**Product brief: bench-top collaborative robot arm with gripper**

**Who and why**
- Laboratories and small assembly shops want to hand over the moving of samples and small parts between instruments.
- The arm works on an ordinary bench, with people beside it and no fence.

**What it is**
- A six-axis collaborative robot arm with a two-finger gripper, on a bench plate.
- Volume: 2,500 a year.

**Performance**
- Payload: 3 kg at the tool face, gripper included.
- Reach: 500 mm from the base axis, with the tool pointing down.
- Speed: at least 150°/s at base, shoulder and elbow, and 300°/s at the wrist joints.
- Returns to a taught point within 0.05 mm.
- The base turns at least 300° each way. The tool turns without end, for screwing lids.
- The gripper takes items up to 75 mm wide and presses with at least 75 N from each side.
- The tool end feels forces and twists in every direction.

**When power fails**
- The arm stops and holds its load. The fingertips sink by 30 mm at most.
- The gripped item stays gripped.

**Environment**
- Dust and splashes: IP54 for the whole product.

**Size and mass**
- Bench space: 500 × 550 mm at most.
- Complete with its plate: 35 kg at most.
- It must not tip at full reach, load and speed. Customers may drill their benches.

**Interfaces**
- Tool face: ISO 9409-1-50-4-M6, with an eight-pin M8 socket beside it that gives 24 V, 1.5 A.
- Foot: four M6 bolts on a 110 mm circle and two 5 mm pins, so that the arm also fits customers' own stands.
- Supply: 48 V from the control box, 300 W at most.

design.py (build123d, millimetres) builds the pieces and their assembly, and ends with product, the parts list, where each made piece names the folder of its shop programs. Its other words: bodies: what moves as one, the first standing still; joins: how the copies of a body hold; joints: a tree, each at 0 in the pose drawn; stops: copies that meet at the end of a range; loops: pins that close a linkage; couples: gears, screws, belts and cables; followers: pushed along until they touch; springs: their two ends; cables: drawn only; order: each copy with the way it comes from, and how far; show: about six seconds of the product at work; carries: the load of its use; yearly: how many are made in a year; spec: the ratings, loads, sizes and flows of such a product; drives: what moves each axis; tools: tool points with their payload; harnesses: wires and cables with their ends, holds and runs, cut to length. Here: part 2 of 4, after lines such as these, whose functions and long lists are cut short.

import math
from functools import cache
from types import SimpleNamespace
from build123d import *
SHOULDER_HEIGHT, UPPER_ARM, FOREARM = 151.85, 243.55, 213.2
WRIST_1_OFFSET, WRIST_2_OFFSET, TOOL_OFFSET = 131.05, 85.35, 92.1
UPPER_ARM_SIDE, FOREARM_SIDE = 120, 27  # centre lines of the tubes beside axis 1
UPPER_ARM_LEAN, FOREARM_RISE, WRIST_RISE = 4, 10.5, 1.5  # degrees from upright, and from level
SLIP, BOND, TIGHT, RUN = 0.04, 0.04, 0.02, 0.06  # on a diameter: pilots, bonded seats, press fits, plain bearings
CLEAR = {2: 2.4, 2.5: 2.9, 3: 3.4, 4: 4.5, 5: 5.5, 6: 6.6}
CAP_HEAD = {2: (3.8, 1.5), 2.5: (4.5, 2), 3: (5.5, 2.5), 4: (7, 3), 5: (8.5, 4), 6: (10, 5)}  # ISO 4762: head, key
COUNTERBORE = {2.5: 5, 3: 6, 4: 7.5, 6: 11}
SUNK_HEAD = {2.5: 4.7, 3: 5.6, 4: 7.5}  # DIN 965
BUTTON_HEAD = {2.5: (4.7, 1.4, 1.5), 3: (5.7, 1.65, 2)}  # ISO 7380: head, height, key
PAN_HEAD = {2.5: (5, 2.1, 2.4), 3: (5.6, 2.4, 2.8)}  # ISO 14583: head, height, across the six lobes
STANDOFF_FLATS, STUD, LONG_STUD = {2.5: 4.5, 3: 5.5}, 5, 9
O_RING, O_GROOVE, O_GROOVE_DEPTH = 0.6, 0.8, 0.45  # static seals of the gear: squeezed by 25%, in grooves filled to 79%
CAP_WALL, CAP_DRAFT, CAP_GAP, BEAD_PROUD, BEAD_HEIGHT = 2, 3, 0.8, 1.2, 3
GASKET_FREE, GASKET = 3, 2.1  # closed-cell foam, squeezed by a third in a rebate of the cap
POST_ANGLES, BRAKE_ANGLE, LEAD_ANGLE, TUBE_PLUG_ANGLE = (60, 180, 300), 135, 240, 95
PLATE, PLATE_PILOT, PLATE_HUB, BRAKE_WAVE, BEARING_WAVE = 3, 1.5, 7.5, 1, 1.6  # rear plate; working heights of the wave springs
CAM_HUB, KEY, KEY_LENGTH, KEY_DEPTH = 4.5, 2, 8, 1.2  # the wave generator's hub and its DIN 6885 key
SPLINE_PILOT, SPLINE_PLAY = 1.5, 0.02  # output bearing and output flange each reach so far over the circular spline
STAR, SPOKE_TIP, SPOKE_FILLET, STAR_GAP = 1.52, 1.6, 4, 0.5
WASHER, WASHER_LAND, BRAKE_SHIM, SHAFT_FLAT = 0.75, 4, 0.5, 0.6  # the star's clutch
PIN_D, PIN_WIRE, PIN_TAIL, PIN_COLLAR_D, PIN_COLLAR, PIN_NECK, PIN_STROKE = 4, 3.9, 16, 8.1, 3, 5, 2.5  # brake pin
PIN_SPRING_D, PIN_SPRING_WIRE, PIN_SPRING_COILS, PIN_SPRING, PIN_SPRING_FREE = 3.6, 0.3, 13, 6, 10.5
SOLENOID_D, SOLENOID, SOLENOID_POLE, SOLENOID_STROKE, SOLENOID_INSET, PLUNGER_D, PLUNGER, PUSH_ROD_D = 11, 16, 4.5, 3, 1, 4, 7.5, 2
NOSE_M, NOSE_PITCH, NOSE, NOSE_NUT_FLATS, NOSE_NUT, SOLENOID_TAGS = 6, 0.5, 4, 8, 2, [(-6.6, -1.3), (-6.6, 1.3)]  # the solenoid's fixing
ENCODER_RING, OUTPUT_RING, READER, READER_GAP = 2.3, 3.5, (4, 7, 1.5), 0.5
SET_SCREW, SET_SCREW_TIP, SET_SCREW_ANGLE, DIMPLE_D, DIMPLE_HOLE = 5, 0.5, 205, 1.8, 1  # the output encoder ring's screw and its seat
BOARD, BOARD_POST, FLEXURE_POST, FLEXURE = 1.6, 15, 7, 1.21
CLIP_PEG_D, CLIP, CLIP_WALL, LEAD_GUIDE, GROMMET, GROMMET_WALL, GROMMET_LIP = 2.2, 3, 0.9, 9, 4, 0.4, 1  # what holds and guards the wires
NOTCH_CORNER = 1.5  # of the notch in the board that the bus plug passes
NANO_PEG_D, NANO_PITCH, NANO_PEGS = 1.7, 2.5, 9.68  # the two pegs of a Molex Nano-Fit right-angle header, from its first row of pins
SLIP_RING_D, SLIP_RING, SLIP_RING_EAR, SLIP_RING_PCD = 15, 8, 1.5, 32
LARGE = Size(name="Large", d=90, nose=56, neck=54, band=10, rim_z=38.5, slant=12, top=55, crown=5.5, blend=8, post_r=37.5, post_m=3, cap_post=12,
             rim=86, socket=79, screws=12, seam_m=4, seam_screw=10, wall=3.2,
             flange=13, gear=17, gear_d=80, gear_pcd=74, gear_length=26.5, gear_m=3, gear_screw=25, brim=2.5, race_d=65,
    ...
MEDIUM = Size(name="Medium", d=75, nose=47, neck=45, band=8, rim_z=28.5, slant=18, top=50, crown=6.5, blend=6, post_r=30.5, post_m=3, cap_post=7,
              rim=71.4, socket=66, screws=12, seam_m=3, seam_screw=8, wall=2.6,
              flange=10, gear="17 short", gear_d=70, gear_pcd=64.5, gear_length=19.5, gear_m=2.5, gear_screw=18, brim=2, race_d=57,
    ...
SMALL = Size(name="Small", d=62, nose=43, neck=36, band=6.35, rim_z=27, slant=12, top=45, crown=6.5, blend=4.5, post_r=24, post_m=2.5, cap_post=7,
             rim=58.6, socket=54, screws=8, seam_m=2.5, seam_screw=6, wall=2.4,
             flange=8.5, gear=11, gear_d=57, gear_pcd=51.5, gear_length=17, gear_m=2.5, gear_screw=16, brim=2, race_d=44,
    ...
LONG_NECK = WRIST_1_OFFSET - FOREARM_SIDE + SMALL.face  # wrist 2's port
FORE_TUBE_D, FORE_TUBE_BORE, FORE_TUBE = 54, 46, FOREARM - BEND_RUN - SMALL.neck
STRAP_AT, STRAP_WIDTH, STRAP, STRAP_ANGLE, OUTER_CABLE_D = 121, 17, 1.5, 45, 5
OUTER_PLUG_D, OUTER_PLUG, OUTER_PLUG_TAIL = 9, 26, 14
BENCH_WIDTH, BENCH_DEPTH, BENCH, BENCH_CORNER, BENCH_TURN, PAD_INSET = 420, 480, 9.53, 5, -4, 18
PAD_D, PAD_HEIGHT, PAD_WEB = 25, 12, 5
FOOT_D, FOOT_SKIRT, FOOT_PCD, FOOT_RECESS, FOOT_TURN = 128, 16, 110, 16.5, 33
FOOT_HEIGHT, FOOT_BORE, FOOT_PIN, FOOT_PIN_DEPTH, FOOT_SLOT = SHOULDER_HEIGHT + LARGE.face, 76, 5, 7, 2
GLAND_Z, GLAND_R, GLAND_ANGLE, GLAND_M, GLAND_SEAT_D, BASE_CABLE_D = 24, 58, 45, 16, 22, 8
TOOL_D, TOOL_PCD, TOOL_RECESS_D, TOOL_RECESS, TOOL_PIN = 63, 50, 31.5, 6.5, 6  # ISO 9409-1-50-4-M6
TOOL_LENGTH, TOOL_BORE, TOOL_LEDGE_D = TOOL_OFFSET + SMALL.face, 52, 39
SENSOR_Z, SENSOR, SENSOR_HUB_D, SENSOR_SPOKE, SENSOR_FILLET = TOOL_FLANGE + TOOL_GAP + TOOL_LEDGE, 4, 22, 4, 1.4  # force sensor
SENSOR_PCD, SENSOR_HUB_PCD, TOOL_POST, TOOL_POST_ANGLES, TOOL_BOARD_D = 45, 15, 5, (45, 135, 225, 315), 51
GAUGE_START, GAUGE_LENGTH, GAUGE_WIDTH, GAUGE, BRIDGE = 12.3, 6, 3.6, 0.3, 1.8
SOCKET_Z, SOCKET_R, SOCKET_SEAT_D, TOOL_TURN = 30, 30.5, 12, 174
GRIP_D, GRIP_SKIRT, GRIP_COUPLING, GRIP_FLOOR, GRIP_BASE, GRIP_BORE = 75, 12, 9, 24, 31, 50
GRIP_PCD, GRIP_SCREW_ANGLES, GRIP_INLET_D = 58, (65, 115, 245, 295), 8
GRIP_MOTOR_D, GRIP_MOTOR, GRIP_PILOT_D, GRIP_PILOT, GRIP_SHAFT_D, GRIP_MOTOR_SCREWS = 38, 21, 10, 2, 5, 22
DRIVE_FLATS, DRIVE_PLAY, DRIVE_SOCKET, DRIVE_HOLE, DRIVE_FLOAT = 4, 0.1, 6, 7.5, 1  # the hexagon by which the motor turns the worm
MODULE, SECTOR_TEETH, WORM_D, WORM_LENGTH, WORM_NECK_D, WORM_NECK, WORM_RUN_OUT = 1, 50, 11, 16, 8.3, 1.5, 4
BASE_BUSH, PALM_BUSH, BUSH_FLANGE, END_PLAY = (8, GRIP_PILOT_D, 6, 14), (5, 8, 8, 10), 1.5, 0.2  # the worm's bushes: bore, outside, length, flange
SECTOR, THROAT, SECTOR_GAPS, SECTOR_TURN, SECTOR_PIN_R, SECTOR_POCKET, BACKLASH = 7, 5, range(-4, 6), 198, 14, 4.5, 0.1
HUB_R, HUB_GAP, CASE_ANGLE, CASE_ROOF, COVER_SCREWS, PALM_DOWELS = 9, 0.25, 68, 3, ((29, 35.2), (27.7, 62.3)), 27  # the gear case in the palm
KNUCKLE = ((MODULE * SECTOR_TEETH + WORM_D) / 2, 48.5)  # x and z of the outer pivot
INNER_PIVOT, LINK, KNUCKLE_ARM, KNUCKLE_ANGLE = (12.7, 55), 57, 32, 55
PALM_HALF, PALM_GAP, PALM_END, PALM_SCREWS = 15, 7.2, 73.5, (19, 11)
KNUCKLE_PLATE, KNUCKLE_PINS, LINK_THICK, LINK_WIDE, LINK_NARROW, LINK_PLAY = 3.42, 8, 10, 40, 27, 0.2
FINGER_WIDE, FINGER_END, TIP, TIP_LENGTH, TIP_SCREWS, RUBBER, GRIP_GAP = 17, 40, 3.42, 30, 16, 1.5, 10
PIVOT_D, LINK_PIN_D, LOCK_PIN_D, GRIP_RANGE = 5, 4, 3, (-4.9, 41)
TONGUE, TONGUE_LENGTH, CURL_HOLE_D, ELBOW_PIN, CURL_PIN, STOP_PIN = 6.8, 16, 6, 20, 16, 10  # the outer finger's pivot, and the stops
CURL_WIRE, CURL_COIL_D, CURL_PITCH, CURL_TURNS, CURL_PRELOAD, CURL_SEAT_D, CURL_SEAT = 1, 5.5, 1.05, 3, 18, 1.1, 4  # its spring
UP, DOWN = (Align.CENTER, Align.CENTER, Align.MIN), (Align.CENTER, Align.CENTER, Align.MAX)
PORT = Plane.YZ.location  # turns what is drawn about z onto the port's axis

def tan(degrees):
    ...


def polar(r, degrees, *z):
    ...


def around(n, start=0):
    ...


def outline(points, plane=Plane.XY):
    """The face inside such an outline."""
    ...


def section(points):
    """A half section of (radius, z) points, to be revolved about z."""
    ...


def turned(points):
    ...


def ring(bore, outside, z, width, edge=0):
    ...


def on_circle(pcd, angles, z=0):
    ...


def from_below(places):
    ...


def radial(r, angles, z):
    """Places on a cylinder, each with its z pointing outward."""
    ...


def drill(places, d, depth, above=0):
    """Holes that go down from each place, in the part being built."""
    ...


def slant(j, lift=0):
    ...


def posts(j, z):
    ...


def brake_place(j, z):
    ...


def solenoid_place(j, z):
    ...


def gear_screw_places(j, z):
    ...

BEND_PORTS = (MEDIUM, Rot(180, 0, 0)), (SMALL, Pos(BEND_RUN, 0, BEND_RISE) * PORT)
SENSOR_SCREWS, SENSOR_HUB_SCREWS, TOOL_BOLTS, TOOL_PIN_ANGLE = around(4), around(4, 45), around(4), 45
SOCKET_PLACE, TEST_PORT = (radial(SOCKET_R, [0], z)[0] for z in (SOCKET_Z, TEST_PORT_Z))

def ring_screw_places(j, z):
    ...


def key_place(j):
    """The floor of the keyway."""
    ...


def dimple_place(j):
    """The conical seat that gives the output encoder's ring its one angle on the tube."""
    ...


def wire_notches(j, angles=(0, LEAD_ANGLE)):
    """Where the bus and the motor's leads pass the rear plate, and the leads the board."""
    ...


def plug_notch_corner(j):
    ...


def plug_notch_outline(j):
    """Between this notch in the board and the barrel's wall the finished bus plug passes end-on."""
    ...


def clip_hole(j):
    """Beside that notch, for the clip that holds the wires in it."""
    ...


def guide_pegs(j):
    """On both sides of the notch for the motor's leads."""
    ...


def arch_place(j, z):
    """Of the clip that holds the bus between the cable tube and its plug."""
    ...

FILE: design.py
@cache
def make_flexure_plate(j):
    """Steadies the cable tube, and with it the output encoder; two rings of slots let its hub follow the tube's tilt."""
    hole = j.tube_seat / 2 + 1
    step = (j.flexure_r - hole) / 3
    with BuildPart() as plate:
        with BuildSketch() as flat:
            Circle(j.flexure_r)
            with Locations([Rot(0, 0, a) * Pos(j.post_r / 2, 0) for a in POST_ANGLES]):
                SlotCenterToCenter(j.post_r, 2 * j.post_m + 0.6)
            with Locations(arch_place(j, 0)):
                Circle(CLIP_PEG_D / 2 + 1.3)
            fillet([v for v in flat.vertices() if abs(math.hypot(v.X, v.Y) - j.flexure_r) < 0.01 and abs(v.Y) > 0.01], 1.2)
            with Locations(arch_place(j, 0)):
                Circle(CLIP_PEG_D / 2, mode=Mode.SUBTRACT)
            Circle(hole, mode=Mode.SUBTRACT)
            for r, start in ((hole + step, 75), (hole + 2 * step, 15)):
                for a in around(3, start):
                    SlotArc(Edge.make_three_point_arc(polar(r, a), polar(r, a + 45), polar(r, a + 90)), 0.4 * step + 0.1, mode=Mode.SUBTRACT)
            with Locations(posts(j, 0)):
                Circle(CLEAR[j.post_m] / 2, mode=Mode.SUBTRACT)
        extrude(amount=FLEXURE)
        if j is SMALL:
            drill(on_circle(SLIP_RING_PCD, POST_ANGLES, FLEXURE), CLEAR[2], FLEXURE)
    return plate.part


@cache
def make_drive_board(j):
    with BuildPart() as board:
        with BuildSketch():
            Circle(j.board_d / 2)
            Circle(j.tube / 2 + 0.8, mode=Mode.SUBTRACT)
            add([wire_notches(j, [LEAD_ANGLE]), outline(plug_notch_outline(j))], mode=Mode.SUBTRACT)
            with Locations(posts(j, 0)):
                Circle(j.post_m / 2 + 0.1, mode=Mode.SUBTRACT)
            with Locations(solenoid_place(j, 0)):
                Circle(NOSE_M / 2 + 0.1, mode=Mode.SUBTRACT)
            with Locations(clip_hole(j)):
                Circle(CLIP_PEG_D / 2, mode=Mode.SUBTRACT)
            if j is MEDIUM:
                with Locations(Vector(j.port_plug) - (0, NANO_PEGS)), GridLocations(NANO_PITCH, 0, 2, 1):
                    Circle(NANO_PEG_D / 2, mode=Mode.SUBTRACT)
        extrude(amount=BOARD)
    return board.part


# ================================================================ gripper
def coupling_section():
    floor = GRIP_FLOOR - GRIP_MOTOR - 0.5
    return [(0, -4), ((TOOL_RECESS_D - SLIP) / 2, -4, 0.5), ((TOOL_RECESS_D - SLIP) / 2, 0), (TOOL_D / 2 + 0.3, 0), (TOOL_D / 2 + 0.3, -GRIP_SKIRT, 0.5), (GRIP_D / 2, -GRIP_SKIRT, 0.8),
            (GRIP_D / 2, GRIP_COUPLING, 0.4), ((GRIP_BORE - SLIP) / 2, GRIP_COUPLING), ((GRIP_BORE - SLIP) / 2, GRIP_COUPLING + 1.5, 0.4),
            (GRIP_MOTOR_D / 2 + 1.5, GRIP_COUPLING + 1.5, 0.4), (GRIP_MOTOR_D / 2 + 1.5, floor), (0, floor)]


COUPLING_WEB, COUPLING_PIN, COUPLING_PIN_OUT, COUPLING_SLOT, COUPLING_SLOT_DEPTH = 2.8, 10, 4, 0.5, 4.3


@cache
def make_gripper_coupling():  # mates with ISO 9409-1-50-4-M6
    with BuildPart() as coupling:
        revolve(section(coupling_section()), Axis.Z)
        drill(on_circle(TOOL_PCD, TOOL_BOLTS, COUPLING_WEB), CLEAR[6], COUPLING_WEB)
        drill(on_circle(TOOL_PCD, TOOL_BOLTS, COUPLING_WEB), COUNTERBORE[6], 0, above=10)
        with BuildSketch():  # the pilot centres; the tool flange's pin stands in a radial slot and only sets the angle
            with Locations(polar(TOOL_PCD / 2, TOOL_PIN_ANGLE)):
                SlotCenterToCenter(COUPLING_SLOT, TOOL_PIN + SLIP, rotation=TOOL_PIN_ANGLE)
        extrude(amount=COUPLING_SLOT_DEPTH, mode=Mode.SUBTRACT)
        drill(on_circle(GRIP_PCD, GRIP_SCREW_ANGLES, GRIP_COUPLING), 4, GRIP_COUPLING)
    return coupling.part


def gripper_base_section():
    return [(GRIP_PILOT_D / 2, GRIP_FLOOR, 0.3), (GRIP_BORE / 2, GRIP_FLOOR), (GRIP_BORE / 2, GRIP_COUPLING, 0.4), (GRIP_D / 2, GRIP_COUPLING, 0.4), (GRIP_D / 2, GRIP_BASE, -2), (GRIP_PILOT_D / 2, GRIP_BASE, 0.3)]


def palm_screw_places(z):
    return from_below([Pos(0, 0, z) * place for place in GridLocations(2 * PALM_SCREWS[0], 2 * PALM_SCREWS[1], 2, 2)])


def sector_pockets():
    """Room for each sector's corner; their floors part the grease from the motor"""
    with BuildSketch() as pockets:
        with PolarLocations(17, 2):
            RectangleRounded(14, SECTOR + 1.5, 2.6)
    return pockets.sketch


GRIP_INLET = radial(GRIP_D / 2, [0], (GRIP_COUPLING + GRIP_FLOOR) / 2 + 1)[0]


@cache
def make_gripper_base():
    with BuildPart() as base:
        revolve(section(gripper_base_section()), Axis.Z)
        for pcd, angles, m in ((GRIP_PCD, GRIP_SCREW_ANGLES, 4), (GRIP_MOTOR_SCREWS, (90, 270), 2.5)):
            drill(on_circle(pcd, angles, GRIP_BASE), CLEAR[m], GRIP_BASE)
            drill(on_circle(pcd, angles, GRIP_BASE), COUNTERBORE[m], m + 0.2)
        drill(palm_screw_places(GRIP_FLOOR), CLEAR[3], GRIP_BASE)
        drill(BASE_DOWEL_HOLES, LOCK_PIN_D - TIGHT, PALM_DOWEL / 2 + 1)
        extrude(Pos(0, 0, GRIP_BASE) * sector_pockets(), -SECTOR_POCKET, mode=Mode.SUBTRACT)
        drill([GRIP_INLET], GRIP_INLET_D, (GRIP_D - GRIP_BORE) / 2 + 1)
    return base.part


def palm_outline():
    right = [(33, GRIP_BASE), (39, 53, -6), (25, PALM_END, -5)]
    return right + [(-x, *rest) for x, *rest in right[::-1]]


PALM_BUSH_Z = KNUCKLE[1] + WORM_LENGTH / 2 + WORM_NECK + BUSH_FLANGE


def gear_room():
    """The pocket for worm and sectors. The base shuts its foot, and each knuckle's round hub fills the window in its side."""
    def ray(r, angle, *corner):
        return *tuple(Vector(KNUCKLE) + polar(r, angle))[:2], *corner

    roof, corner, outside = PALM_END - CASE_ROOF, -3.5, KNUCKLE[0] + 2 * HUB_R
    right = [ray(27, 180 + CASE_ANGLE, corner), ray(HUB_R / 2, 180 + CASE_ANGLE), ray(HUB_R / 2, -CASE_ANGLE), ray(20, -CASE_ANGLE, corner), (outside, GRIP_BASE, corner),
             (outside, PALM_END, corner), (KNUCKLE[0], PALM_END, corner), ray(HUB_R / 2, 90), ray(HUB_R / 2, 180 - CASE_ANGLE),
             (KNUCKLE[0] - (roof - KNUCKLE[1]) / tan(CASE_ANGLE), roof, corner), (13, roof, corner), (8.5, 65), (5.8, PALM_BUSH_Z)]
    with BuildSketch() as room:
        add(outline(right + [(-x, *rest) for x, *rest in right[::-1]]))
        with Locations(both_sides(KNUCKLE, 0)):
            Circle(HUB_R + HUB_GAP)
    return room.sketch


def both_sides(point, z):
    return [Pos(side * point[0], point[1], z) for side in (1, -1)]


def cover_screw_places(z):
    return [place for point in COVER_SCREWS for place in both_sides(point, z)]


PALM_THREADS, PALM_DOWEL_HOLES = ([place * Rot(90, 0, 0) for place in both_sides((x, GRIP_BASE), PALM_SCREWS[1])] for x in (PALM_SCREWS[0], PALM_DOWELS))
PALM_BUSH_SEAT, BASE_DOWEL_HOLES = Pos(0, PALM_BUSH_Z) * Rot(90, 0, 0), both_sides((PALM_DOWELS, PALM_SCREWS[1]), GRIP_BASE)
PALM_THREAD, COVER_THREAD, COVER_SINK, PALM_DOWEL = 11, 8, 3, 8


def palm_wall(pivot_hole):
    with BuildPart() as wall:
        extrude(outline(palm_outline(), Plane.XY.offset(PALM_GAP)), PALM_HALF - PALM_GAP)
        drill(both_sides(KNUCKLE, PALM_HALF), pivot_hole, PALM_HALF)
        drill(both_sides(INNER_PIVOT, PALM_HALF), LINK_PIN_D + RUN / 2, PALM_HALF)
        drill(both_sides(OPEN_STOP, PALM_HALF), LOCK_PIN_D - TIGHT, PALM_HALF)
        drill(PALM_THREADS, 3, PALM_THREAD)
    return wall.part


@cache
def make_palm_case():
    with BuildPart() as case:
        add(palm_wall(PIVOT_D - TIGHT))
        extrude(outline(palm_outline()), PALM_GAP, both=True)
        extrude(gear_room(), PALM_GAP, both=True, mode=Mode.SUBTRACT)
        drill([PALM_BUSH_SEAT], PALM_BUSH[1], PALM_BUSH[2])
        drill(PALM_DOWEL_HOLES, LOCK_PIN_D + SLIP / 2, PALM_DOWEL / 2 + 1)
        drill(from_below(cover_screw_places(-PALM_GAP)), 2.5, COVER_THREAD)
    return case.part


@cache
def make_palm_cover():  # the two knuckle pins locate it
    with BuildPart() as cover:
        add(palm_wall(PIVOT_D + SLIP / 2))
        drill(cover_screw_places(PALM_HALF), CLEAR[2.5], PALM_HALF)
        drill(cover_screw_places(PALM_HALF), COUNTERBORE[2.5], COVER_SINK)
    return cover.part


WORM_PITCH, WORM_ROOT = math.pi * MODULE, WORM_D / 2 - 1.25 * MODULE
WORM_LEAD_ANGLE = math.degrees(math.atan(MODULE / WORM_D))
WORM_FOOT, WORM_COLLAR, WORM_SHOULDER = GRIP_FLOOR + GRIP_PILOT + DRIVE_FLOAT - KNUCKLE[1], GRIP_BASE + BUSH_FLANGE + END_PLAY - KNUCKLE[1], WORM_LENGTH / 2 + WORM_NECK
WORM_JOURNALS = (BASE_BUSH[0] - SLIP, WORM_FOOT, WORM_COLLAR), (PALM_BUSH[0] - SLIP, WORM_SHOULDER, WORM_SHOULDER + PALM_BUSH[2])  # diameter, start, end


def worm_section(stock=0):
    half, tip, neck = WORM_LENGTH / 2, WORM_D / 2 + MODULE, WORM_NECK_D / 2
    (low, *_), (high, _, top) = [(d / 2 + stock, start, end) for d, start, end in WORM_JOURNALS]
    return [(0, WORM_FOOT), (low, WORM_FOOT, 0.3 + stock), (low, WORM_COLLAR), (tip, WORM_COLLAR, 0.3), (tip, -half - WORM_RUN_OUT), (neck, -half - WORM_RUN_OUT), (neck, -half),
            (tip, -half), (tip, half, 1), (neck, half), (neck, WORM_SHOULDER), (high, WORM_SHOULDER), (high, top, 0.3 + stock), (0, top)]


def worm_gap(r):
    """Half the width of the worm's groove at this radius."""
    return (WORM_PITCH / 2 + BACKLASH) / 2 + (r - WORM_D / 2) * tan(20)


@cache
def make_worm():  # one start, right hand
    """It runs in a bush at each end, and floats on the motor's hexagon. The hardest grip pushes its shoulder on the palm's bush with 460 N, 15 MPa;
    one finger alone loads a bush with 180 N at most, and bends the worm with 45 MPa."""
    tip = WORM_D / 2 + MODULE + 0.2
    groove = Solid.sweep(section([(WORM_ROOT, -worm_gap(WORM_ROOT)), (tip, -worm_gap(tip)), (tip, worm_gap(tip)), (WORM_ROOT, worm_gap(WORM_ROOT))]),
                         Edge.make_helix(WORM_PITCH, WORM_PITCH, WORM_D / 2), is_frenet=True)
    with BuildPart() as worm:
        revolve(Rot(0, 0, 45) * section(worm_section()), Axis.Z)
        for turn in range(-4, 3):
            add(Pos(0, 0, (turn + 0.25) * WORM_PITCH) * groove, mode=Mode.SUBTRACT)
        revolve(section(ring(WORM_NECK_D, WORM_D + 2 * MODULE, WORM_COLLAR + 1, -WORM_LENGTH / 2 - WORM_RUN_OUT - WORM_COLLAR - 1)), Axis.Z)  # the groove ends short of the collar
        drill(from_below([Pos(0, 0, WORM_FOOT)]), DRIVE_FLATS, DRIVE_HOLE)
        with BuildSketch(Plane.XY.offset(WORM_FOOT)):
            RegularPolygon((DRIVE_FLATS + DRIVE_PLAY) / 2, 6, major_radius=False)
        extrude(amount=DRIVE_SOCKET, mode=Mode.SUBTRACT)
    return worm.part


GAP_ANGLES = [(k - 0.25) * 360 / SECTOR_TEETH for k in SECTOR_GAPS]  # a quarter pitch off the middle, so that one sector, turned over, fits the worm's other side


def sector_outline():
    """The sector's blank: a round hub, and a wedge whose edges end in gaps between the teeth."""
    tip = MODULE * (SECTOR_TEETH / 2 + 1.1)
    with BuildSketch() as blank:
        add(outline([(0, 0), polar(1.5 * tip, GAP_ANGLES[0]), polar(1.5 * tip, GAP_ANGLES[-1])]))
        Circle(tip, mode=Mode.INTERSECT)
        Circle(HUB_R)
        fillet([v for v in blank.vertices() if math.hypot(v.X, v.Y) < HUB_R + 0.01], 3.5)
    return blank.sketch


def throat(z):
    """How much further out the gaps lie at this distance from the sector's middle, so that the teeth wrap round the worm."""
    return math.hypot(WORM_D / 2, z) - WORM_D / 2


@cache
def make_worm_sector():
    pitch_r = MODULE * SECTOR_TEETH / 2
    base = pitch_r * math.cos(math.radians(20))

    def flank(r, side, shift):
        involute = [math.tan(a) - a for a in (math.acos(base / r), math.radians(20))]
        return polar(r, side * math.degrees(((WORM_PITCH / 2 + BACKLASH) / 2 - shift * tan(20)) / pitch_r + involute[0] - involute[1]))

    def gap(shift):
        with BuildPart() as cut:
            for z in (k * (SECTOR + 0.5) / 4 for k in range(-2, 3)):
                radii = [pitch_r + shift(z) + height * MODULE for height in (-1.25, 0, 1.2)]
                with BuildSketch(Plane.XY.offset(z).rotated((0, 0, math.degrees(z * tan(WORM_LEAD_ANGLE) / pitch_r)))):
                    with BuildLine():
                        for side in (-1, 1):
                            ThreePointArc(*[flank(r, side, shift(z)) for r in radii])
                        for r in radii[::2]:
                            Line(flank(r, -1, shift(z)), flank(r, 1, shift(z)))
                    make_face()
            loft()
        return cut.part

    cuts = gap(lambda z: throat(THROAT / 2)), gap(throat)  # straight across the face, then the throat in its middle
    with BuildPart() as sector:
        extrude(sector_outline(), SECTOR / 2, both=True)
        for cut in cuts:
            add([Rot(0, 0, angle) * cut for angle in GAP_ANGLES], mode=Mode.SUBTRACT)
        Hole((PIVOT_D + RUN / 2) / 2)
        with Locations((SECTOR_PIN_R, 0)):
            Hole((LOCK_PIN_D - TIGHT) / 2)
    return sector.part


# The linkage in the gripper's x and z. A spring holds the outer finger against a pin of the knuckle, and the two are then one link of a
# parallelogram. Once the work stops the inner link, the outer finger leaves that pin, and the finger curls round the work.
ELBOW_PIVOT = Vector(KNUCKLE) + polar(KNUCKLE_ARM, 90 - KNUCKLE_ANGLE)
OUTER_TIP, INNER_TIP = Vector(KNUCKLE) + (0, LINK), Vector(INNER_PIVOT) + (0, LINK)
CURL = 4 * math.degrees(math.asin((CURL_HOLE_D - LOCK_PIN_D - SLIP / 2) / 4 / KNUCKLE_PINS))  # the pin's play in the outer finger's hole
LOCK_POINT = Vector(KNUCKLE) + polar(SECTOR_PIN_R, SECTOR_TURN)
CURL_POINT = ELBOW_PIVOT + (OUTER_TIP - ELBOW_PIVOT).normalized().rotate(Axis.Z, -CURL / 2) * KNUCKLE_PINS
KNUCKLE_HOLES, KNUCKLE_EDGE = ((LOCK_POINT, LOCK_PIN_D), (ELBOW_PIVOT, LINK_PIN_D), (CURL_POINT, LOCK_PIN_D)), 4.5
# Wide open, the heel of each knuckle plate meets a pin in the palm.
HEEL = LOCK_POINT + polar(KNUCKLE_EDGE + LOCK_PIN_D / 2, SECTOR_TURN - 90)
OPEN_STOP = tuple((HEEL - KNUCKLE).rotate(Axis.Z, -GRIP_RANGE[1]) + KNUCKLE)


def knuckle_outline():
    drive, elbow, second = (tuple(p - KNUCKLE)[:2] for p, _ in KNUCKLE_HOLES)
    with BuildSketch() as flat:
        add(outline([(0, 0), elbow, second]))
        offset(amount=KNUCKLE_EDGE)
        SlotCenterPoint(Vector(drive) / 2, drive, 2 * KNUCKLE_EDGE)
        Circle(HUB_R)
        fillet([v for v in flat.vertices() if math.hypot(v.X, v.Y) < HUB_R + 0.01 and abs(v.Y) > 0.01], 0.8)
    return flat.sketch


@cache
def make_knuckle_plate():
    with BuildPart() as plate:
        extrude(knuckle_outline(), KNUCKLE_PLATE)
        Hole((PIVOT_D + RUN / 2) / 2)
        for p, d in KNUCKLE_HOLES:
            with Locations(p - KNUCKLE):
                Hole((d - TIGHT) / 2)
    return plate.part


def mirrored(half):
    return [(x, -y, *rest) for x, y, *rest in half] + half[::-1]


def fork(x, depth):
    gap = FINGER_WIDE / 2 + LINK_PLAY
    return [(x + LINK_THICK / 2, LINK_NARROW / 2, -2), (x + LINK_THICK / 2, gap), (x - depth, gap, -3.3)]


OUTER_FINGER = (OUTER_TIP - ELBOW_PIVOT).length


def outer_finger_outline():
    return mirrored([(-LINK_THICK / 2, TONGUE / 2), (TONGUE_LENGTH, TONGUE / 2, -3.3), (TONGUE_LENGTH, LINK_NARROW / 2, -1), *fork(OUTER_FINGER, 12)])


# The finger spring's frame: the coil stands on z = 0, and the long leg points along the outer finger, which is +x.
CURL_REACH = (CURL_COIL_D + CURL_WIRE + LOCK_PIN_D) / 2
SHORT_LEG_ANGLE = math.degrees(math.asin(CURL_REACH / KNUCKLE_PINS)) - CURL / 2
SHORT_LEG, LONG_LEG, CURL_WRAP = math.sqrt(KNUCKLE_PINS ** 2 - CURL_REACH ** 2) + 2, TONGUE_LENGTH + CURL_SEAT - 1, 360 * CURL_TURNS + 180 + SHORT_LEG_ANGLE
SHORT_LEG_TIP = Vector(SHORT_LEG, -CURL_COIL_D / 2, CURL_WIRE / 2).rotate(Axis.Z, SHORT_LEG_ANGLE)
LONG_LEG_TIP = Vector(LONG_LEG, CURL_COIL_D / 2, CURL_WIRE / 2 + CURL_PITCH * CURL_WRAP / 360)
SPRING_ON_FINGER = Pos(0, SECTOR / 2 + KNUCKLE_PLATE, 0) * Rot(-90, 0, 0)
SPRING_SEAT = SPRING_ON_FINGER * Pos(TONGUE_LENGTH, LONG_LEG_TIP.Y, LONG_LEG_TIP.Z) * Rot(0, -90, 0)


@cache
def make_finger_spring():  # 50 N mm at rest, 110 with the finger curled
    with BuildPart() as spring:
        revolve(section(ring(CURL_COIL_D - CURL_WIRE - 0.04, CURL_COIL_D + CURL_WIRE + 0.04, -0.02, LONG_LEG_TIP.Z + CURL_WIRE / 2 + 0.04)), Axis.Z)
        for tip, angle, length in ((SHORT_LEG_TIP, SHORT_LEG_ANGLE, SHORT_LEG), (LONG_LEG_TIP, 0, LONG_LEG)):
            with BuildSketch(Plane(tip, z_dir=polar(1, angle, 0))):
                Circle(CURL_WIRE / 2)
            extrude(amount=-length)
    return spring.part


def inner_link_outline():
    gap = PALM_HALF + LINK_PLAY
    return mirrored([(24.5, gap, -3.3), (-LINK_THICK / 2, gap), (-LINK_THICK / 2, LINK_WIDE / 2, -2), (30, LINK_WIDE / 2, -20), (LINK - 5, LINK_NARROW / 2, -10), *fork(LINK, 14)])


def cross_holes(*xs, y=LINK_WIDE / 2):
    return [Pos(x, y) * Rot(-90, 0, 0) for x in xs]


@cache
def make_outer_finger():
    with BuildPart() as finger:
        extrude(outline(outer_finger_outline()), LINK_THICK / 2, both=True)
        drill(cross_holes(0), LINK_PIN_D + RUN / 2, LINK_WIDE)
        drill(cross_holes(KNUCKLE_PINS), CURL_HOLE_D, LINK_WIDE)
        drill([SPRING_SEAT], CURL_SEAT_D, CURL_SEAT)
        drill(cross_holes(OUTER_FINGER), LINK_PIN_D - TIGHT, LINK_WIDE)
    return finger.part


@cache
def make_inner_link():
    with BuildPart() as link:
        extrude(outline(inner_link_outline()), LINK_THICK / 2, both=True)
        drill(cross_holes(0, LINK), LINK_PIN_D - TIGHT, LINK_WIDE)
    return link.part


TIP_SEAT, FINGER_POST = GRIP_GAP / 2 + RUBBER + TIP - INNER_PIVOT[0], 5  # from the finger's inner pivot
TIP_HOLES = [Pos(TIP_SEAT + FINGER_POST, FINGER_END - TIP_LENGTH / 2 + way * TIP_SCREWS / 2) * Rot(0, 90, 0) for way in (-1, 1)]


def finger_outline():
    back = TIP_SEAT + FINGER_POST
    return [(-5.5, -3.8, -5), (21, -13.5, -5), (26, -3.5, -5), (back, 10, -4), (back, FINGER_END, -3), (TIP_SEAT, FINGER_END), (TIP_SEAT, 8, -3.5), (-5.5, 2, -4)]


@cache
def make_finger():
    with BuildPart() as finger:
        extrude(outline(finger_outline()), FINGER_WIDE / 2, both=True)
        with Locations((0, 0), OUTER_TIP - INNER_TIP):
            Hole((LINK_PIN_D + RUN / 2) / 2)
        drill(TIP_HOLES, CLEAR[3], FINGER_POST)
    return finger.part


def tip_outline():
    return [(x * TIP_LENGTH / 2, y * FINGER_WIDE / 2, -2) for x, y in ((-1, -1), (1, -1), (1, 1), (-1, 1))]


@cache
def make_fingertip():
    with BuildPart() as tip:
        extrude(outline(tip_outline()), TIP)
        drill(both_sides((TIP_SCREWS / 2, 0), TIP), 3, TIP)
    return tip.part


@cache
def make_finger_pad():
    with BuildPart() as pad:
        extrude(outline(tip_outline()), RUBBER)
    return pad.part


# ================================================================ bought: strain wave gear of the hat type, with its output bearing
RING_THREAD = 7.5


def race(j, gap):
    r, z = j.race_d / 2 + gap, (j.ring_z + j.ring + j.seat - j.brim) / 2 + 0.5
    return [(r, z - 1.8), (r + 1.8, z), (r, z + 1.8)]


@cache
def make_output_bearing_outer(j):
    low, high, r = j.ring_z + j.ring + 1, j.seat - j.brim, j.race_d / 2 + 0.04
    with BuildPart() as outer:
        revolve(section([(r, low), ((j.gear_d - SLIP) / 2, low, 0.3), ((j.gear_d - SLIP) / 2, high, 0.3), (r, high), *race(j, 0.04)[::-1]]), Axis.Z)
        drill(gear_screw_places(j, low), CLEAR[j.gear_m], j.gear_length)
    return outer.part


@cache
def make_output_bearing_inner(j):
    low, high, r = j.ring_z + j.ring, j.seat - j.brim - 0.3, j.race_bore / 2
    collar = [(j.ring_d / 2, low), (j.ring_d / 2, low - SPLINE_PILOT, 0.3), (j.race_d / 2, low - SPLINE_PILOT, 0.3)]  # ground with the race; it centres the circular spline
    with BuildPart() as inner:
        revolve(section([(r, low), *collar, *race(j, 0), (j.race_d / 2, high), (r, high, 1)]), Axis.Z)
        drill(ring_screw_places(j, low), j.gear_m, RING_THREAD)
    return inner.part


def o_grooves(bore, low, high):
    """For an O-ring of this bore in each face of a ring, inside its screws."""
    return [section(ring(bore + O_RING - O_GROOVE, bore + O_RING + O_GROOVE, z, O_GROOVE_DEPTH)) for z in (low, high - O_GROOVE_DEPTH)]


@cache
def make_o_ring(bore):
    with BuildPart() as seal:
        Torus((bore + O_RING) / 2, O_RING / 2)
    return seal.part


@cache
def make_flexspline(j):
    r, low, web, brim = j.teeth_d / 2 - 0.1, j.ring_z + 0.5, j.seat - j.brim + 0.8, j.race_d / 2 + 0.2
    with BuildPart() as hat:
        revolve(section([(r - 0.5, low), (r, low), (r, web, -1), (brim, web), (brim, j.seat - j.brim), ((j.gear_d - SLIP) / 2, j.seat - j.brim),
                         ((j.gear_d - SLIP) / 2, j.seat, 0.4), (brim, j.seat), (brim, web + 0.5), (r - 0.5, web + 0.5, -1.5)]), Axis.Z)
        revolve(o_grooves(j.brim_seal, j.seat - j.brim, j.seat), Axis.Z, mode=Mode.SUBTRACT)
        drill(gear_screw_places(j, j.seat - j.brim), CLEAR[j.gear_m], j.brim)
    return hat.part


@cache
def make_circular_spline(j):
    with BuildPart() as spline:
        revolve(section(ring(j.teeth_d, j.ring_d - SPLINE_PLAY, j.ring_z, j.ring, 0.3)), Axis.Z)
        revolve(o_grooves(j.spline_seal, j.ring_z, j.ring_z + j.ring), Axis.Z, mode=Mode.SUBTRACT)
        drill(ring_screw_places(j, j.ring_z), CLEAR[j.gear_m], j.ring)
    return spline.part


@cache
def make_wave_generator(j):
    r, low, high = j.teeth_d / 2 - 0.7, j.ring_z + 0.5, j.ring_z + j.ring
    with BuildPart() as cam:
        revolve(section([(j.cam_seat / 2, low), (r, low, 0.3), (r, high, 0.3), (j.cam_seat / 2 + 2.5, high), (j.cam_seat / 2 + 2.5, j.cam_z), (j.cam_seat / 2, j.cam_z, 0.2)]), Axis.Z)
        with Locations(key_place(j)):
            Box(3 * KEY_LENGTH, KEY + SLIP / 2, KEY + 0.2, align=UP, mode=Mode.SUBTRACT)
        for z in (low, high - 1):  # between the rings of the thin ball bearing
            revolve(section(ring(1.64 * r, 1.88 * r, z, 1)), Axis.Z, mode=Mode.SUBTRACT)
    return cam.part


# ================================================================ bought: motor, bearings, seals, brake and encoders
@cache
def make_stator(j):
    with BuildPart() as stator:
        revolve(section(ring(j.air_gap_d, j.stator, j.stack_z, j.stack)), Axis.Z)
        inner, outer = j.air_gap_d / 2 + 1.3, j.stator / 2 - 2
        with Locations((0, 0, j.stack_z + j.stack / 2)):
            with PolarLocations((inner + outer) / 2, j.slots):
                Box(outer - inner, 2 * inner * tan(180 / j.slots) - 0.6, j.stack + 2 * j.coil)  # the coils
    return stator.part


@cache
def make_rotor(j):
    with BuildPart() as rotor:
        revolve(section(ring(j.rotor_bore, j.air_gap_d - 1, j.stack_z - 2, j.stack + 4)), Axis.Z)
        with Locations((0, 0, j.stack_z + j.stack / 2)):
            with PolarLocations(j.air_gap_d / 2, j.poles):
                Box(5, 0.5, j.stack + 4, mode=Mode.SUBTRACT)  # between the magnets
    return rotor.part


@cache
def make_bearing_ring(j, outer):
    bore, outside, width = j.bearing
    r, seat = bore / 2 + 0.16 * (outside - bore) + 0.04 * outer, (outside if outer else bore) / 2
    return turned([(seat, 0, 0.3), (r, 0), (r, width / 2 - 1), (r + 1, width / 2), (r, width / 2 + 1), (r, width), (seat, width, 0.3)])


@cache
def make_shaft_seal(bore, outside, width):
    r, rim = bore / 2, outside / 2
    return turned([(r + 0.8, 0), (rim, 0, 0.3), (rim, width), (rim - 1, width), (rim - 1, 1), (r + 1.3, 1), (r + 0.7, width - 0.3), (r, width - 0.5), (r, width - 1)])


@cache
def make_washer(bore, outside, width):
    return turned(ring(bore, outside, 0, width))


@cache
def make_friction_washer(j):
    with BuildPart() as washer:
        with BuildSketch():
            Circle(j.end / 2 + WASHER_LAND)
            Circle(j.end / 2 + 0.1, mode=Mode.SUBTRACT)
            with Locations((j.end / 2 - SHAFT_FLAT + 0.05, 0)):
                Rectangle(2 * SHAFT_FLAT, j.end / 2, align=(Align.MIN, Align.CENTER))
        extrude(amount=WASHER)
    return washer.part


@cache
def make_wave_spring(bore, outside, sheet, height):
    squeeze = 0.1  # it is drawn so far into each face that it presses
    wave = (height - sheet) / 2 + squeeze
    edges = [Edge.make_spline([polar(d / 2, a, wave - squeeze + wave * math.cos(math.radians(3 * a))) for a in around(36)], periodic=True) for d in (bore, outside)]
    with BuildPart() as spring:
        extrude(Face.make_surface_from_curves(*edges), sheet, dir=(0, 0, 1))
    return spring.part


@cache
def make_circlip(j):
    groove, thick = j.clip
    with BuildPart() as clip:
        with BuildSketch():
            with Locations((-0.4, 0)):
                Circle(groove / 2 + 2)
            with Locations((groove / 2 + 1.4, 2.4), (groove / 2 + 1.4, -2.4)):
                Circle(1.9)
                Circle(0.8, mode=Mode.SUBTRACT)
            Circle(groove / 2, mode=Mode.SUBTRACT)
            Rectangle(groove, 1.6, align=(Align.MIN, Align.CENTER), mode=Mode.SUBTRACT)
        extrude(amount=thick)
    return clip.part


@cache
def make_solenoid():
    rod, bore, roof = PUSH_ROD_D / 2 + 0.1, PLUNGER_D / 2 + 0.05, SOLENOID_POLE + PLUNGER + SOLENOID_STROKE
    with BuildPart() as coil:
        revolve(section([(rod, -NOSE), (NOSE_M / 2, -NOSE, 0.3), (NOSE_M / 2, 0), (SOLENOID_D / 2, 0), (SOLENOID_D / 2, SOLENOID, 0.5), (rod, SOLENOID),
                         (rod, roof), (bore, roof), (bore, SOLENOID_POLE), (rod, SOLENOID_POLE)]), Axis.Z)
        with Locations([(x - 0.5, y) for x, y in SOLENOID_TAGS]):
            Box(2.5, 1, 0.3, align=(Align.MIN, Align.CENTER, Align.MIN))
    return coil.part


@cache
def make_plunger():  # as it stands in the solenoid under power
    rod, tip, top = PUSH_ROD_D / 2, -NOSE - PIN_STROKE, SOLENOID_POLE + PLUNGER
    return turned([(0, tip), (rod, tip, 0.3), (rod, SOLENOID_POLE), (PLUNGER_D / 2, SOLENOID_POLE), (PLUNGER_D / 2, top, 0.3), (0, top)])

@cache
def make_strain_gauge():  # a foil, folded over the spoke's edge, with a silicon bridge on each leg and the leads on its tail
    edge = SENSOR_SPOKE / 2
    with BuildPart() as gauge:
        extrude(outline([(-GAUGE_WIDTH / 2, 0), (edge, 0), (edge, -GAUGE_WIDTH), (edge + GAUGE, -GAUGE_WIDTH), (edge + GAUGE, GAUGE), (-GAUGE_WIDTH / 2, GAUGE)], Plane.YZ), BRIDGE, dir=(1, 0, 0))
        Box(GAUGE_LENGTH, GAUGE_WIDTH, GAUGE / 2, align=(Align.MIN, Align.CENTER, Align.MIN))
    return gauge.part


@cache
def make_block(length, width, height):
    with BuildPart() as block:
        Box(length, width, height, align=UP)
    return block.part


def set_screw_place(r):
    return radial(r, [0], OUTPUT_RING / 2)[0]


@cache
def make_output_ring(j):  # a set screw holds it, so that it comes off when the board is changed
    with BuildPart() as hub:
        revolve(section(ring(j.tube_seat, j.encoder_d, 0, OUTPUT_RING)), Axis.Z)
        drill([set_screw_place(j.encoder_d / 2)], 2, j.encoder_d / 2)
    return hub.part


@cache
def make_tube_bush(j):  # slit, so that its barb snaps through the plate
    r, top = j.tube_seat / 2, FLEXURE + 1
    with BuildPart() as bush:
        revolve(section([(r + 0.02, -1), (r + 0.8, -1), (r + 1.35, -0.05), (r + 1, -0.05), (r + 1, FLEXURE), (r + 2.5, FLEXURE), (r + 2.5, top), (r + 0.02, top)]), Axis.Z)
        Box(j.tube_seat, 2.4, 3 * top, align=(Align.MIN, Align.CENTER, Align.CENTER), mode=Mode.SUBTRACT)
    return bush.part


@cache
def make_tube_grommet(j):  # the wires bend over its rounded lip
    r = j.tube_bore / 2
    return turned([(r - GROMMET_WALL, -GROMMET), (r, -GROMMET, 0.2), (r, 0), (j.tube_seat / 2 - 0.1, 0), (j.tube_seat / 2 - 0.1, GROMMET_LIP), (r - GROMMET_WALL, GROMMET_LIP, -GROMMET_LIP)])


def clip_eye(j):
    return j.way_r, plug_notch_corner(j)[1] - 4.5


def clip_peg(panel):
    """A split peg whose barb snaps through a panel of this thickness."""
    r = CLIP_PEG_D / 2
    with BuildPart() as peg:
        revolve(section([(0, 0), (r, 0), (r, panel), (r + 0.3, panel), (r - 0.2, panel + 1.3), (0, panel + 1.3)]), Axis.Z)
        Box(0.7, 4 * r, panel + 2, align=UP, mode=Mode.SUBTRACT)
    return peg.part


def clip_outline(feet, eye, bundle, mouth):
    """An arm from each foot, and an eye that opens toward the angle mouth."""
    with BuildSketch() as flat:
        for foot in feet:
            SlotCenterPoint((Vector(foot) + eye) / 2, eye, 3.2)
        with Locations(eye):
            Circle(bundle / 2 + CLIP_WALL)
            Circle(bundle / 2, mode=Mode.SUBTRACT)
            Rectangle(bundle, 0.4 * bundle, rotation=mouth, align=(Align.MIN, Align.CENTER), mode=Mode.SUBTRACT)
    return flat.sketch


@cache
def make_wire_clip(j):  # pushed into the board from above once the plug has passed; its heel in the notch's corner keeps it from turning
    heel = tuple(v + way * NOTCH_CORNER for v, way in zip(plug_notch_corner(j), (1, -1)))
    with BuildPart() as clip:
        extrude(clip_outline([clip_hole(j), heel], clip_eye(j), j.port_bundle, -90), CLIP)
        add(Pos(clip_hole(j)) * Rot(180, 0, 0) * clip_peg(BOARD))
        with Locations(heel):
            Cylinder(NOTCH_CORNER - 0.1, BOARD, align=DOWN)
    return clip.part


@cache
def make_lead_guide(j):  # bridges the rear plate's notch on two pegs, and takes the motor's leads past the brake star
    with BuildPart() as guide:
        extrude(clip_outline(guide_pegs(j), (j.way_r, 0), j.motor_bundle, 0), LEAD_GUIDE)
        add([Pos(peg) * Rot(180, 0, 0) * clip_peg(PLATE) for peg in guide_pegs(j)])
    return guide.part


@cache
def make_arch_clip(j):  # stands on the flexure plate, and keeps the bus's twist from the plug
    with BuildPart() as clip:
        extrude(Plane.YZ * clip_outline([(0, 0)], (0, j.arch_z - j.flexure_z - FLEXURE), j.tube_bundle, 0), CLIP / 2, both=True)
        split(bisect_by=Plane.XY, keep=Keep.TOP)
        add(Rot(180, 0, 0) * clip_peg(FLEXURE))
    return clip.part


@cache
def make_slip_ring_body():
    with BuildPart() as body:
        with BuildSketch():
            with Locations([Rot(0, 0, a) * Pos(SLIP_RING_PCD / 4, 0) for a in POST_ANGLES]):
                SlotCenterToCenter(SLIP_RING_PCD / 2, 5)
        extrude(amount=SLIP_RING_EAR)
        Cylinder(SLIP_RING_D / 2, SLIP_RING, align=UP)
        Cylinder(SMALL.tube_seat / 2 + 0.55, SLIP_RING - 1, align=UP, mode=Mode.SUBTRACT)
        drill(on_circle(SLIP_RING_PCD, POST_ANGLES, SLIP_RING_EAR), CLEAR[2], SLIP_RING_EAR)
    return body.part


SLIP_RING_STUB = 3


@cache
def make_slip_ring_rotor():
    stub, drum = (SMALL.tube_bore - BOND) / 2, SMALL.tube_seat / 2 + 0.5
    return turned([(0, -SLIP_RING_STUB), (stub, -SLIP_RING_STUB, 0.3), (stub, 1), (drum, 1), (drum, SLIP_RING - 1.05), (0, SLIP_RING - 1.05)])


# ================================================================ bought: fasteners and fittings
def keyed(points, top, key, depth):
    """A screw from its half section, with the socket for its key."""
    with BuildPart() as screw:
        revolve(section(points), Axis.Z)
        with BuildSketch(Plane.XY.offset(top)):
            RegularPolygon(key / 2, 6, major_radius=False)
        extrude(amount=-depth, mode=Mode.SUBTRACT)
    return screw.part


@cache
def make_cap_screw(m, length):
    head, key = CAP_HEAD[m]
    return keyed([(0, -length), (m / 2, -length, 0.12 * m), (m / 2, 0), (head / 2, 0), (head / 2, m, 0.1 * m), (0, m)], m, key, 0.55 * m)


@cache
def make_button_screw(m, length):
    head, high, key = BUTTON_HEAD[m]
    return keyed([(0, -length), (m / 2, -length, 0.12 * m), (m / 2, 0), (head / 2, 0), (head / 2, high, -0.85 * high), (0, high)], high, key, 0.65 * high)


@cache
def make_six_lobe_screw(m, length):  # ISO 14583
    head, high, points = PAN_HEAD[m]
    with BuildPart() as screw:
        revolve(section([(0, -length), (m / 2, -length, 0.12 * m), (m / 2, 0), (head / 2, 0), (head / 2, high, -0.5 * high), (0, high)]), Axis.Z)
        with BuildSketch(Plane.XY.offset(high)):
            Circle(points / 2)
            with PolarLocations(0.55 * points, 6):
                Circle(0.19 * points, mode=Mode.SUBTRACT)
        extrude(amount=-0.5 * high, mode=Mode.SUBTRACT)
    return screw.part


@cache
def make_seam_screw(j):
    m, head = j.seam_m, SUNK_HEAD[j.seam_m]
    return keyed([(0, -j.seam_screw), (m / 2, -j.seam_screw, 0.12 * m), (m / 2, (m - head) / 2), (head / 2, 0), (0, 0)], 0, CAP_HEAD[m][1] - 0.5, 0.4 * m)


@cache
def make_set_screw(m, length):
    return keyed([(0, -length), (m / 2, -length, (m - SET_SCREW_TIP) / 2), (m / 2, 0), (0, 0)], 0, 0.45 * m, m)


@cache
def make_nut(m, flats, height):
    with BuildPart() as nut:
        with BuildSketch():
            RegularPolygon(flats / 2, 6, major_radius=False)
            Circle(m / 2, mode=Mode.SUBTRACT)
        extrude(amount=height)
    return nut.part


@cache
def make_standoff(m, length, stud):
    with BuildPart() as post:
        with BuildSketch():
            RegularPolygon(STANDOFF_FLATS[m] / 2, 6, major_radius=False, rotation=30)
        extrude(amount=length)
        Cylinder(m / 2, stud, align=DOWN)
        drill([Pos(0, 0, length)], m, min(length - 1, 6))
    return post.part


@cache
def make_dowel(d, length):
    return turned([(0, 0), (d / 2, 0, 0.1 * d), (d / 2, length, 0.1 * d), (0, length)])


@cache
def make_rubber_foot():
    return turned([(2.75, 0), (2.75, -PAD_WEB), (5, -PAD_WEB), (5, -PAD_HEIGHT), (PAD_D / 2 - 2, -PAD_HEIGHT, -1), (PAD_D / 2, 0)])


GLAND_HEIGHT, GLAND_THREAD, SOCKET_COLLAR, SOCKET_HEIGHT, SOCKET_THREAD, PLUG_EXIT, GRIP_CABLE_D = 21, 6, 1, 5, 4.5, (12, 0, 8.8), 3.5


@cache
def make_cable_gland():
    with BuildPart() as gland:
        revolve(section([(BASE_CABLE_D / 2, -GLAND_THREAD), (GLAND_M / 2, -GLAND_THREAD), (GLAND_M / 2, GLAND_HEIGHT, -3), (BASE_CABLE_D / 2, GLAND_HEIGHT)]), Axis.Z)
        with BuildSketch(Plane.XY, Plane.XY.offset(10)):
            RegularPolygon(9, 6, major_radius=False)
            Circle(GLAND_M / 2 - 1, mode=Mode.SUBTRACT)
        extrude(amount=5)
    return gland.part


@cache
def make_tool_socket():  # IEC 61076-2-104, M8
    return turned([(0, -SOCKET_THREAD), (4, -SOCKET_THREAD, 0.3), (4, 0), (5.5, 0), (5.5, SOCKET_COLLAR), (4, SOCKET_COLLAR), (4, SOCKET_HEIGHT, 0.4), (0, SOCKET_HEIGHT)])


@cache
def make_gripper_plug():  # angled; its cable leaves along +x
    with BuildPart() as plug:
        revolve(section([(0, SOCKET_HEIGHT), (4, SOCKET_HEIGHT), (4, SOCKET_COLLAR), (5, SOCKET_COLLAR, 0.4), (5, SOCKET_HEIGHT + 0.5, 0.4), (4.2, SOCKET_HEIGHT + 0.5), (4.2, PLUG_EXIT[2] + 3.5, -1.5), (0, PLUG_EXIT[2] + 3.5)]), Axis.Z)
        with Locations(Pos(0, 0, PLUG_EXIT[2]) * PORT):
            Cone(3, 2.4, PLUG_EXIT[0], align=UP)
    return plug.part


@cache
def make_cable_sleeve():
    r, wall = GRIP_INLET_D / 2 + 0.1, (GRIP_D - GRIP_BORE) / 2 + 0.3
    return turned([(GRIP_CABLE_D / 2, -wall - 2), (r - 0.6, -wall - 2), (r + 0.6, -wall), (r, -wall), (r, 0), (5.5, 0), (5.5, 1.5), (3, 5), (GRIP_CABLE_D / 2, 5)])


@cache
def make_parked_plug():  # IEC 61076-2-104, M8, under its dust cap
    r, cap = OUTER_PLUG_D / 2, OUTER_PLUG - 9
    return turned([(0, -OUTER_PLUG_TAIL), (OUTER_CABLE_D / 2 + 0.5, -OUTER_PLUG_TAIL), (r, -STRAP_WIDTH / 2), (r, cap - 1, 0.4), (r - 1, cap - 1), (r - 1, cap), (r, cap, 0.4), (r, OUTER_PLUG, -1.5), (0, OUTER_PLUG)])


@cache
def make_cable_strap():
    reach = FORE_TUBE_D / 2 + OUTER_PLUG_D / 2
    lean = math.degrees(math.acos((FORE_TUBE_D - OUTER_PLUG_D) / 2 / reach))
    with BuildPart() as strap:
        with BuildSketch():
            for grow, mode in ((STRAP, Mode.ADD), (0, Mode.SUBTRACT)):
                big, small, eye = FORE_TUBE_D / 2 + grow, OUTER_PLUG_D / 2 + grow, Vector(reach, 0)
                with BuildLine():
                    ThreePointArc(polar(big, lean), (-big, 0), polar(big, -lean))
                    ThreePointArc(eye + polar(small, lean), eye + (small, 0), eye + polar(small, -lean))
                    for side in (lean, -lean):
                        Line(polar(big, side), eye + polar(small, side))
                make_face(mode=mode)
        extrude(amount=STRAP_WIDTH / 2, both=True)
    return strap.part


@cache
def make_gripper_motor():
    r, boss = GRIP_SHAFT_D / 2 + 0.03, GRIP_PILOT
    with BuildPart() as motor:
        revolve(section([(0, -GRIP_MOTOR), (GRIP_MOTOR_D / 2, -GRIP_MOTOR, 0.5), (GRIP_MOTOR_D / 2, 0, 0.3), ((GRIP_PILOT_D - SLIP) / 2, 0), ((GRIP_PILOT_D - SLIP) / 2, boss, 0.3), (r, boss), (r, -5), (0, -5)]), Axis.Z)
        drill(on_circle(GRIP_MOTOR_SCREWS, (90, 270)), 2.5, 5)
    return motor.part


@cache
def make_gripper_shaft():
    with BuildPart() as shaft:
        revolve(section([(0, -4.95), (GRIP_SHAFT_D / 2, -4.95), (GRIP_SHAFT_D / 2, GRIP_PILOT), (0, GRIP_PILOT)]), Axis.Z)
        with BuildSketch(Plane.XY.offset(GRIP_PILOT)):
            RegularPolygon(DRIVE_FLATS / 2, 6, major_radius=False)
        extrude(amount=DRIVE_SOCKET)
        chamfer(shaft.edges().group_by(Axis.Z)[-1], 0.4)
    return shaft.part


@cache
def make_flanged_bush(bore, outside, length, flange):  # its flange lies on z = 0
    end, seat = BUSH_FLANGE - length, (outside + TIGHT) / 2
    return turned([(bore / 2, end, 0.2), (seat, end, 0.3), (seat, 0), (flange / 2, 0), (flange / 2, BUSH_FLANGE), (bore / 2, BUSH_FLANGE, 0.3)])


# ================================================================ where things stand
X, Y, Z = Vector(1, 0, 0), Vector(0, 1, 0), Vector(0, 0, 1)
BENCH_AT = Pos(0, 0, PAD_HEIGHT) * Rot(0, 0, BENCH_TURN)
FOOT_AT = Pos(0, 0, PAD_HEIGHT + BENCH) * Rot(0, 0, FOOT_TURN)
UPPER_WAY, FORE_WAY, WRIST_WAY = Z.rotate(Axis.Y, UPPER_ARM_LEAN), X.rotate(Axis.Y, -FOREARM_RISE), X.rotate(Axis.Y, -WRIST_RISE)
SHOULDER_POINT = FOOT_AT.position + Z * SHOULDER_HEIGHT
ELBOW_POINT = SHOULDER_POINT + UPPER_WAY * UPPER_ARM
WRIST_POINT = ELBOW_POINT + FORE_WAY * FOREARM


def joint(name, size, origin, cap, port, housing, output, turn=0, neck=None):
    """An axis: its frame, its output's frame, and the links that carry its housing and its output."""
    at = Plane(origin, x_dir=port, z_dir=cap).location
    neck = neck or size.neck
    return SimpleNamespace(name=name, j=size, at=at, out=at * Rot(0, 0, turn), port=at * PORT * Pos(0, 0, neck), neck=neck, housing=housing, output=output)


AXES = BASE, SHOULDER, ELBOW, WRIST_1, WRIST_2, WRIST_3 = [
    joint("base", LARGE, SHOULDER_POINT, Z, -Y, "shoulder link", "foot"),
    joint("shoulder", LARGE, SHOULDER_POINT - Y * UPPER_ARM_SIDE, -Y, UPPER_WAY, "upper arm", "shoulder link"),
    joint("elbow", MEDIUM, ELBOW_POINT - Y * UPPER_ARM_SIDE, -Y, -UPPER_WAY, "upper arm", "forearm"),
    joint("wrist 1", SMALL, WRIST_POINT - Y * FOREARM_SIDE, Y, -FORE_WAY, "forearm", "wrist 1 link"),
    joint("wrist 2", SMALL, WRIST_POINT - Y * WRIST_1_OFFSET, -WRIST_WAY, Y, "wrist 1 link", "wrist 2 link", neck=LONG_NECK),
    joint("wrist 3", SMALL, WRIST_POINT - Y * WRIST_1_OFFSET + WRIST_WAY * WRIST_2_OFFSET, WRIST_WAY.cross(Y), -WRIST_WAY, "wrist 2 link", "tool", turn=TOOL_TURN),
]
BEND_AT = Plane(ELBOW.at.position - Y * MEDIUM.face, x_dir=FORE_WAY, z_dir=Y).location
FORE_TUBE_AT = BEND_AT * BEND_PORTS[1][1]
TOOL_AT = WRIST_3.out * Pos(0, 0, -TOOL_OFFSET)
TOOL_BOARD_AT = TOOL_AT * Pos(0, 0, SENSOR_Z + SENSOR + TOOL_POST)
GRIP_AT = TOOL_AT * Rot(0, 0, 90) * Rot(180, 0, 0)
GRIP_PLUG_AT = TOOL_AT * SOCKET_PLACE * Rot(0, 0, 80)  # the lead runs round the far side
GRIP_SIDES = [GRIP_AT * Rot(0, 0, a) * Plane.XZ.location for a in (0, 180)]  # each finger's linkage lies in its x and y
WORM_AT = GRIP_AT * Pos(0, 0, KNUCKLE[1])
STRAP_PLACE = Plane(ELBOW_POINT - Y * FOREARM_SIDE + FORE_WAY * STRAP_AT, x_dir=FORE_WAY.cross(Y), z_dir=FORE_WAY).location * Rot(0, 0, -STRAP_ANGLE)

# The ten seams, by the piece that has the rim: size, frame, link.
SEAMS = {"foot": (LARGE, FOOT_AT * Pos(0, 0, FOOT_HEIGHT), "foot"),
         **{axis.name: (axis.j, axis.port, axis.housing) for axis in AXES},
         "bend": (MEDIUM, BEND_AT * BEND_PORTS[0][1], "forearm"),
         "forearm": (SMALL, FORE_TUBE_AT, "forearm"),
         "tool": (SMALL, TOOL_AT * Pos(0, 0, TOOL_LENGTH), "tool")}
for axis, seam in zip(AXES, ("foot", "base", "bend", "wrist 2", "wrist 3")):  # each output is clocked by the rim that it stands in
    axis.out = SEAMS[seam][1] * Pos(0, 0, -axis.j.face)
ON_OUTPUT = "output bearing inner", "circular spline", "spline O-ring", "output flange", "flange screw", "flange seal"
ON_TUBE = "cable tube", "tube grommet", "output encoder ring", "Encoder set screw"
ON_ROTOR = "motor shaft", "rotor", "shaft bearing inner", "wave generator", "Key", "friction washer", "brake wave spring", "brake shim", "circlip", "motor encoder ring"
ON_BRAKE = "Brake pin", "Brake plunger"
ONE_FOR_ALL = "Brake pin", "Brake spring", "Brake solenoid", "Brake plunger", "Solenoid nut", "Encoder reader", "Encoder set screw", "Key"
FOR_TWIST = "tube bush", "tube grommet", "arch clip"  # wrist 3 has its slip ring instead


@cache
def joint_places(j):
    """The copies of each piece in a joint's frame. Some pieces are drawn in that frame."""
    def at(*heights):
        return [Pos(0, 0, z) for z in heights]

    output_ring = Pos(0, 0, j.output_ring_z) * Rot(0, 0, SET_SCREW_ANGLE)
    drawn_in_place = ("housing", "cap", "stator", "rotor", "motor shaft", "rear plate", "flexspline", "circular spline", "wave generator",
                      "output bearing outer", "output bearing inner", "output flange", "cable tube")
    return {**{name: at(0) for name in drawn_in_place},
            "gasket": [slant(j, GASKET).location * Pos(-GASKET / 2 * tan(j.slant), 0, -GASKET_FREE)],
            "cap screw": posts(j, j.cap_seat + CAP_WALL),
            "gear screw": gear_screw_places(j, j.ring_z + j.ring + 1),
            "flange screw": ring_screw_places(j, j.face + j.gear_m + 0.3),
            "shaft seal": from_below(at(j.seal_z + j.seal[2])),
            "brim O-ring": at(j.seat - j.brim + O_GROOVE_DEPTH / 2, j.seat - O_GROOVE_DEPTH / 2),
            "spline O-ring": at(j.ring_z + O_GROOVE_DEPTH / 2, j.ring_z + j.ring - O_GROOVE_DEPTH / 2),
            "flange seal": at(j.ring_z - j.end_seal[2] - 0.3),
            "shaft bearing inner": at(j.front_bearing_z, j.rear_bearing_z),
            "shaft bearing outer": at(j.front_bearing_z, j.rear_bearing_z),
            "bearing wave spring": at(j.rear_bearing_z + j.bearing[2]),
            "friction washer": at(j.brake_z, j.brake_z + WASHER + STAR),
            "brake star": [Pos(0, 0, j.brake_z + WASHER) * Rot(0, 0, BRAKE_ANGLE + 180 / j.spokes)],
            "brake wave spring": at(j.clip_z - BRAKE_SHIM - BRAKE_WAVE),
            "brake shim": at(j.clip_z - BRAKE_SHIM),
            "circlip": at(j.clip_z),
            "motor encoder ring": at(j.clip_z + j.clip[1]),
            "output encoder ring": [output_ring],
            "Encoder set screw": [dimple_place(j) * Pos(0, 0, SET_SCREW - (DIMPLE_D - SET_SCREW_TIP) / 2)],
            "Key": [key_place(j)],
            "board post": posts(j, j.deck + PLATE),
            "drive board": at(j.board_z),
            "wire clip": at(j.board_z + BOARD),
            "flexure post": posts(j, j.board_z + BOARD),
            "flexure plate": at(j.flexure_z),
            "tube bush": at(j.flexure_z),
            "cap post": posts(j, j.flexure_z + FLEXURE),
            "tube grommet": [*from_below(at(j.face)), *at(j.tube_top)],
            "arch clip": [arch_place(j, j.flexure_z + FLEXURE)],
            "lead guide": [Pos(0, 0, j.deck + PLATE) * Rot(0, 0, LEAD_ANGLE)],
            "Brake pin": [brake_place(j, j.pin_z)],
            "Brake spring": [brake_place(j, j.pin_z - PIN_TAIL - PIN_SPRING)],
            "Brake solenoid": [solenoid_place(j, j.board_z + BOARD)],
            "Brake plunger": [solenoid_place(j, j.board_z + BOARD)],
            "Solenoid nut": [solenoid_place(j, j.board_z - NOSE_NUT) * Rot(0, 0, 30)],
            # Two heads read the output ring from opposite sides, so that its run-out cancels.
            "Encoder reader": [Pos(-j.reader_r, 0, j.board_z) * Rot(180, 0, 0), *[Pos(side * j.reader_r, 0, j.board_z + BOARD) for side in (-1, 1)]]}


def in_joints(name, j=None, axes=AXES):
    """Every place of that piece in the joints of size j."""
    return [(axis.out if name in ON_OUTPUT else axis.at) * place for axis in axes if j in (None, axis.j) for place in joint_places(axis.j)[name]]


def in_seams(j, places=(Pos(),)):
    return [at * place for size, at, _ in SEAMS.values() if size is j for place in places]


def in_fingers(*places):
    return [side * place for side in GRIP_SIDES for place in places]


def link_place(start, end):
    return Plane(start, x_dir=Vector(end) - start, z_dir=(Vector(end) - start).cross(Z)).location


SLIP_RING_AT = WRIST_3.at * Pos(0, 0, SMALL.flexure_z + FLEXURE)
TIP_AT = Plane(INNER_TIP + (TIP_SEAT, FINGER_END - TIP_LENGTH / 2), x_dir=Y, z_dir=-X).location
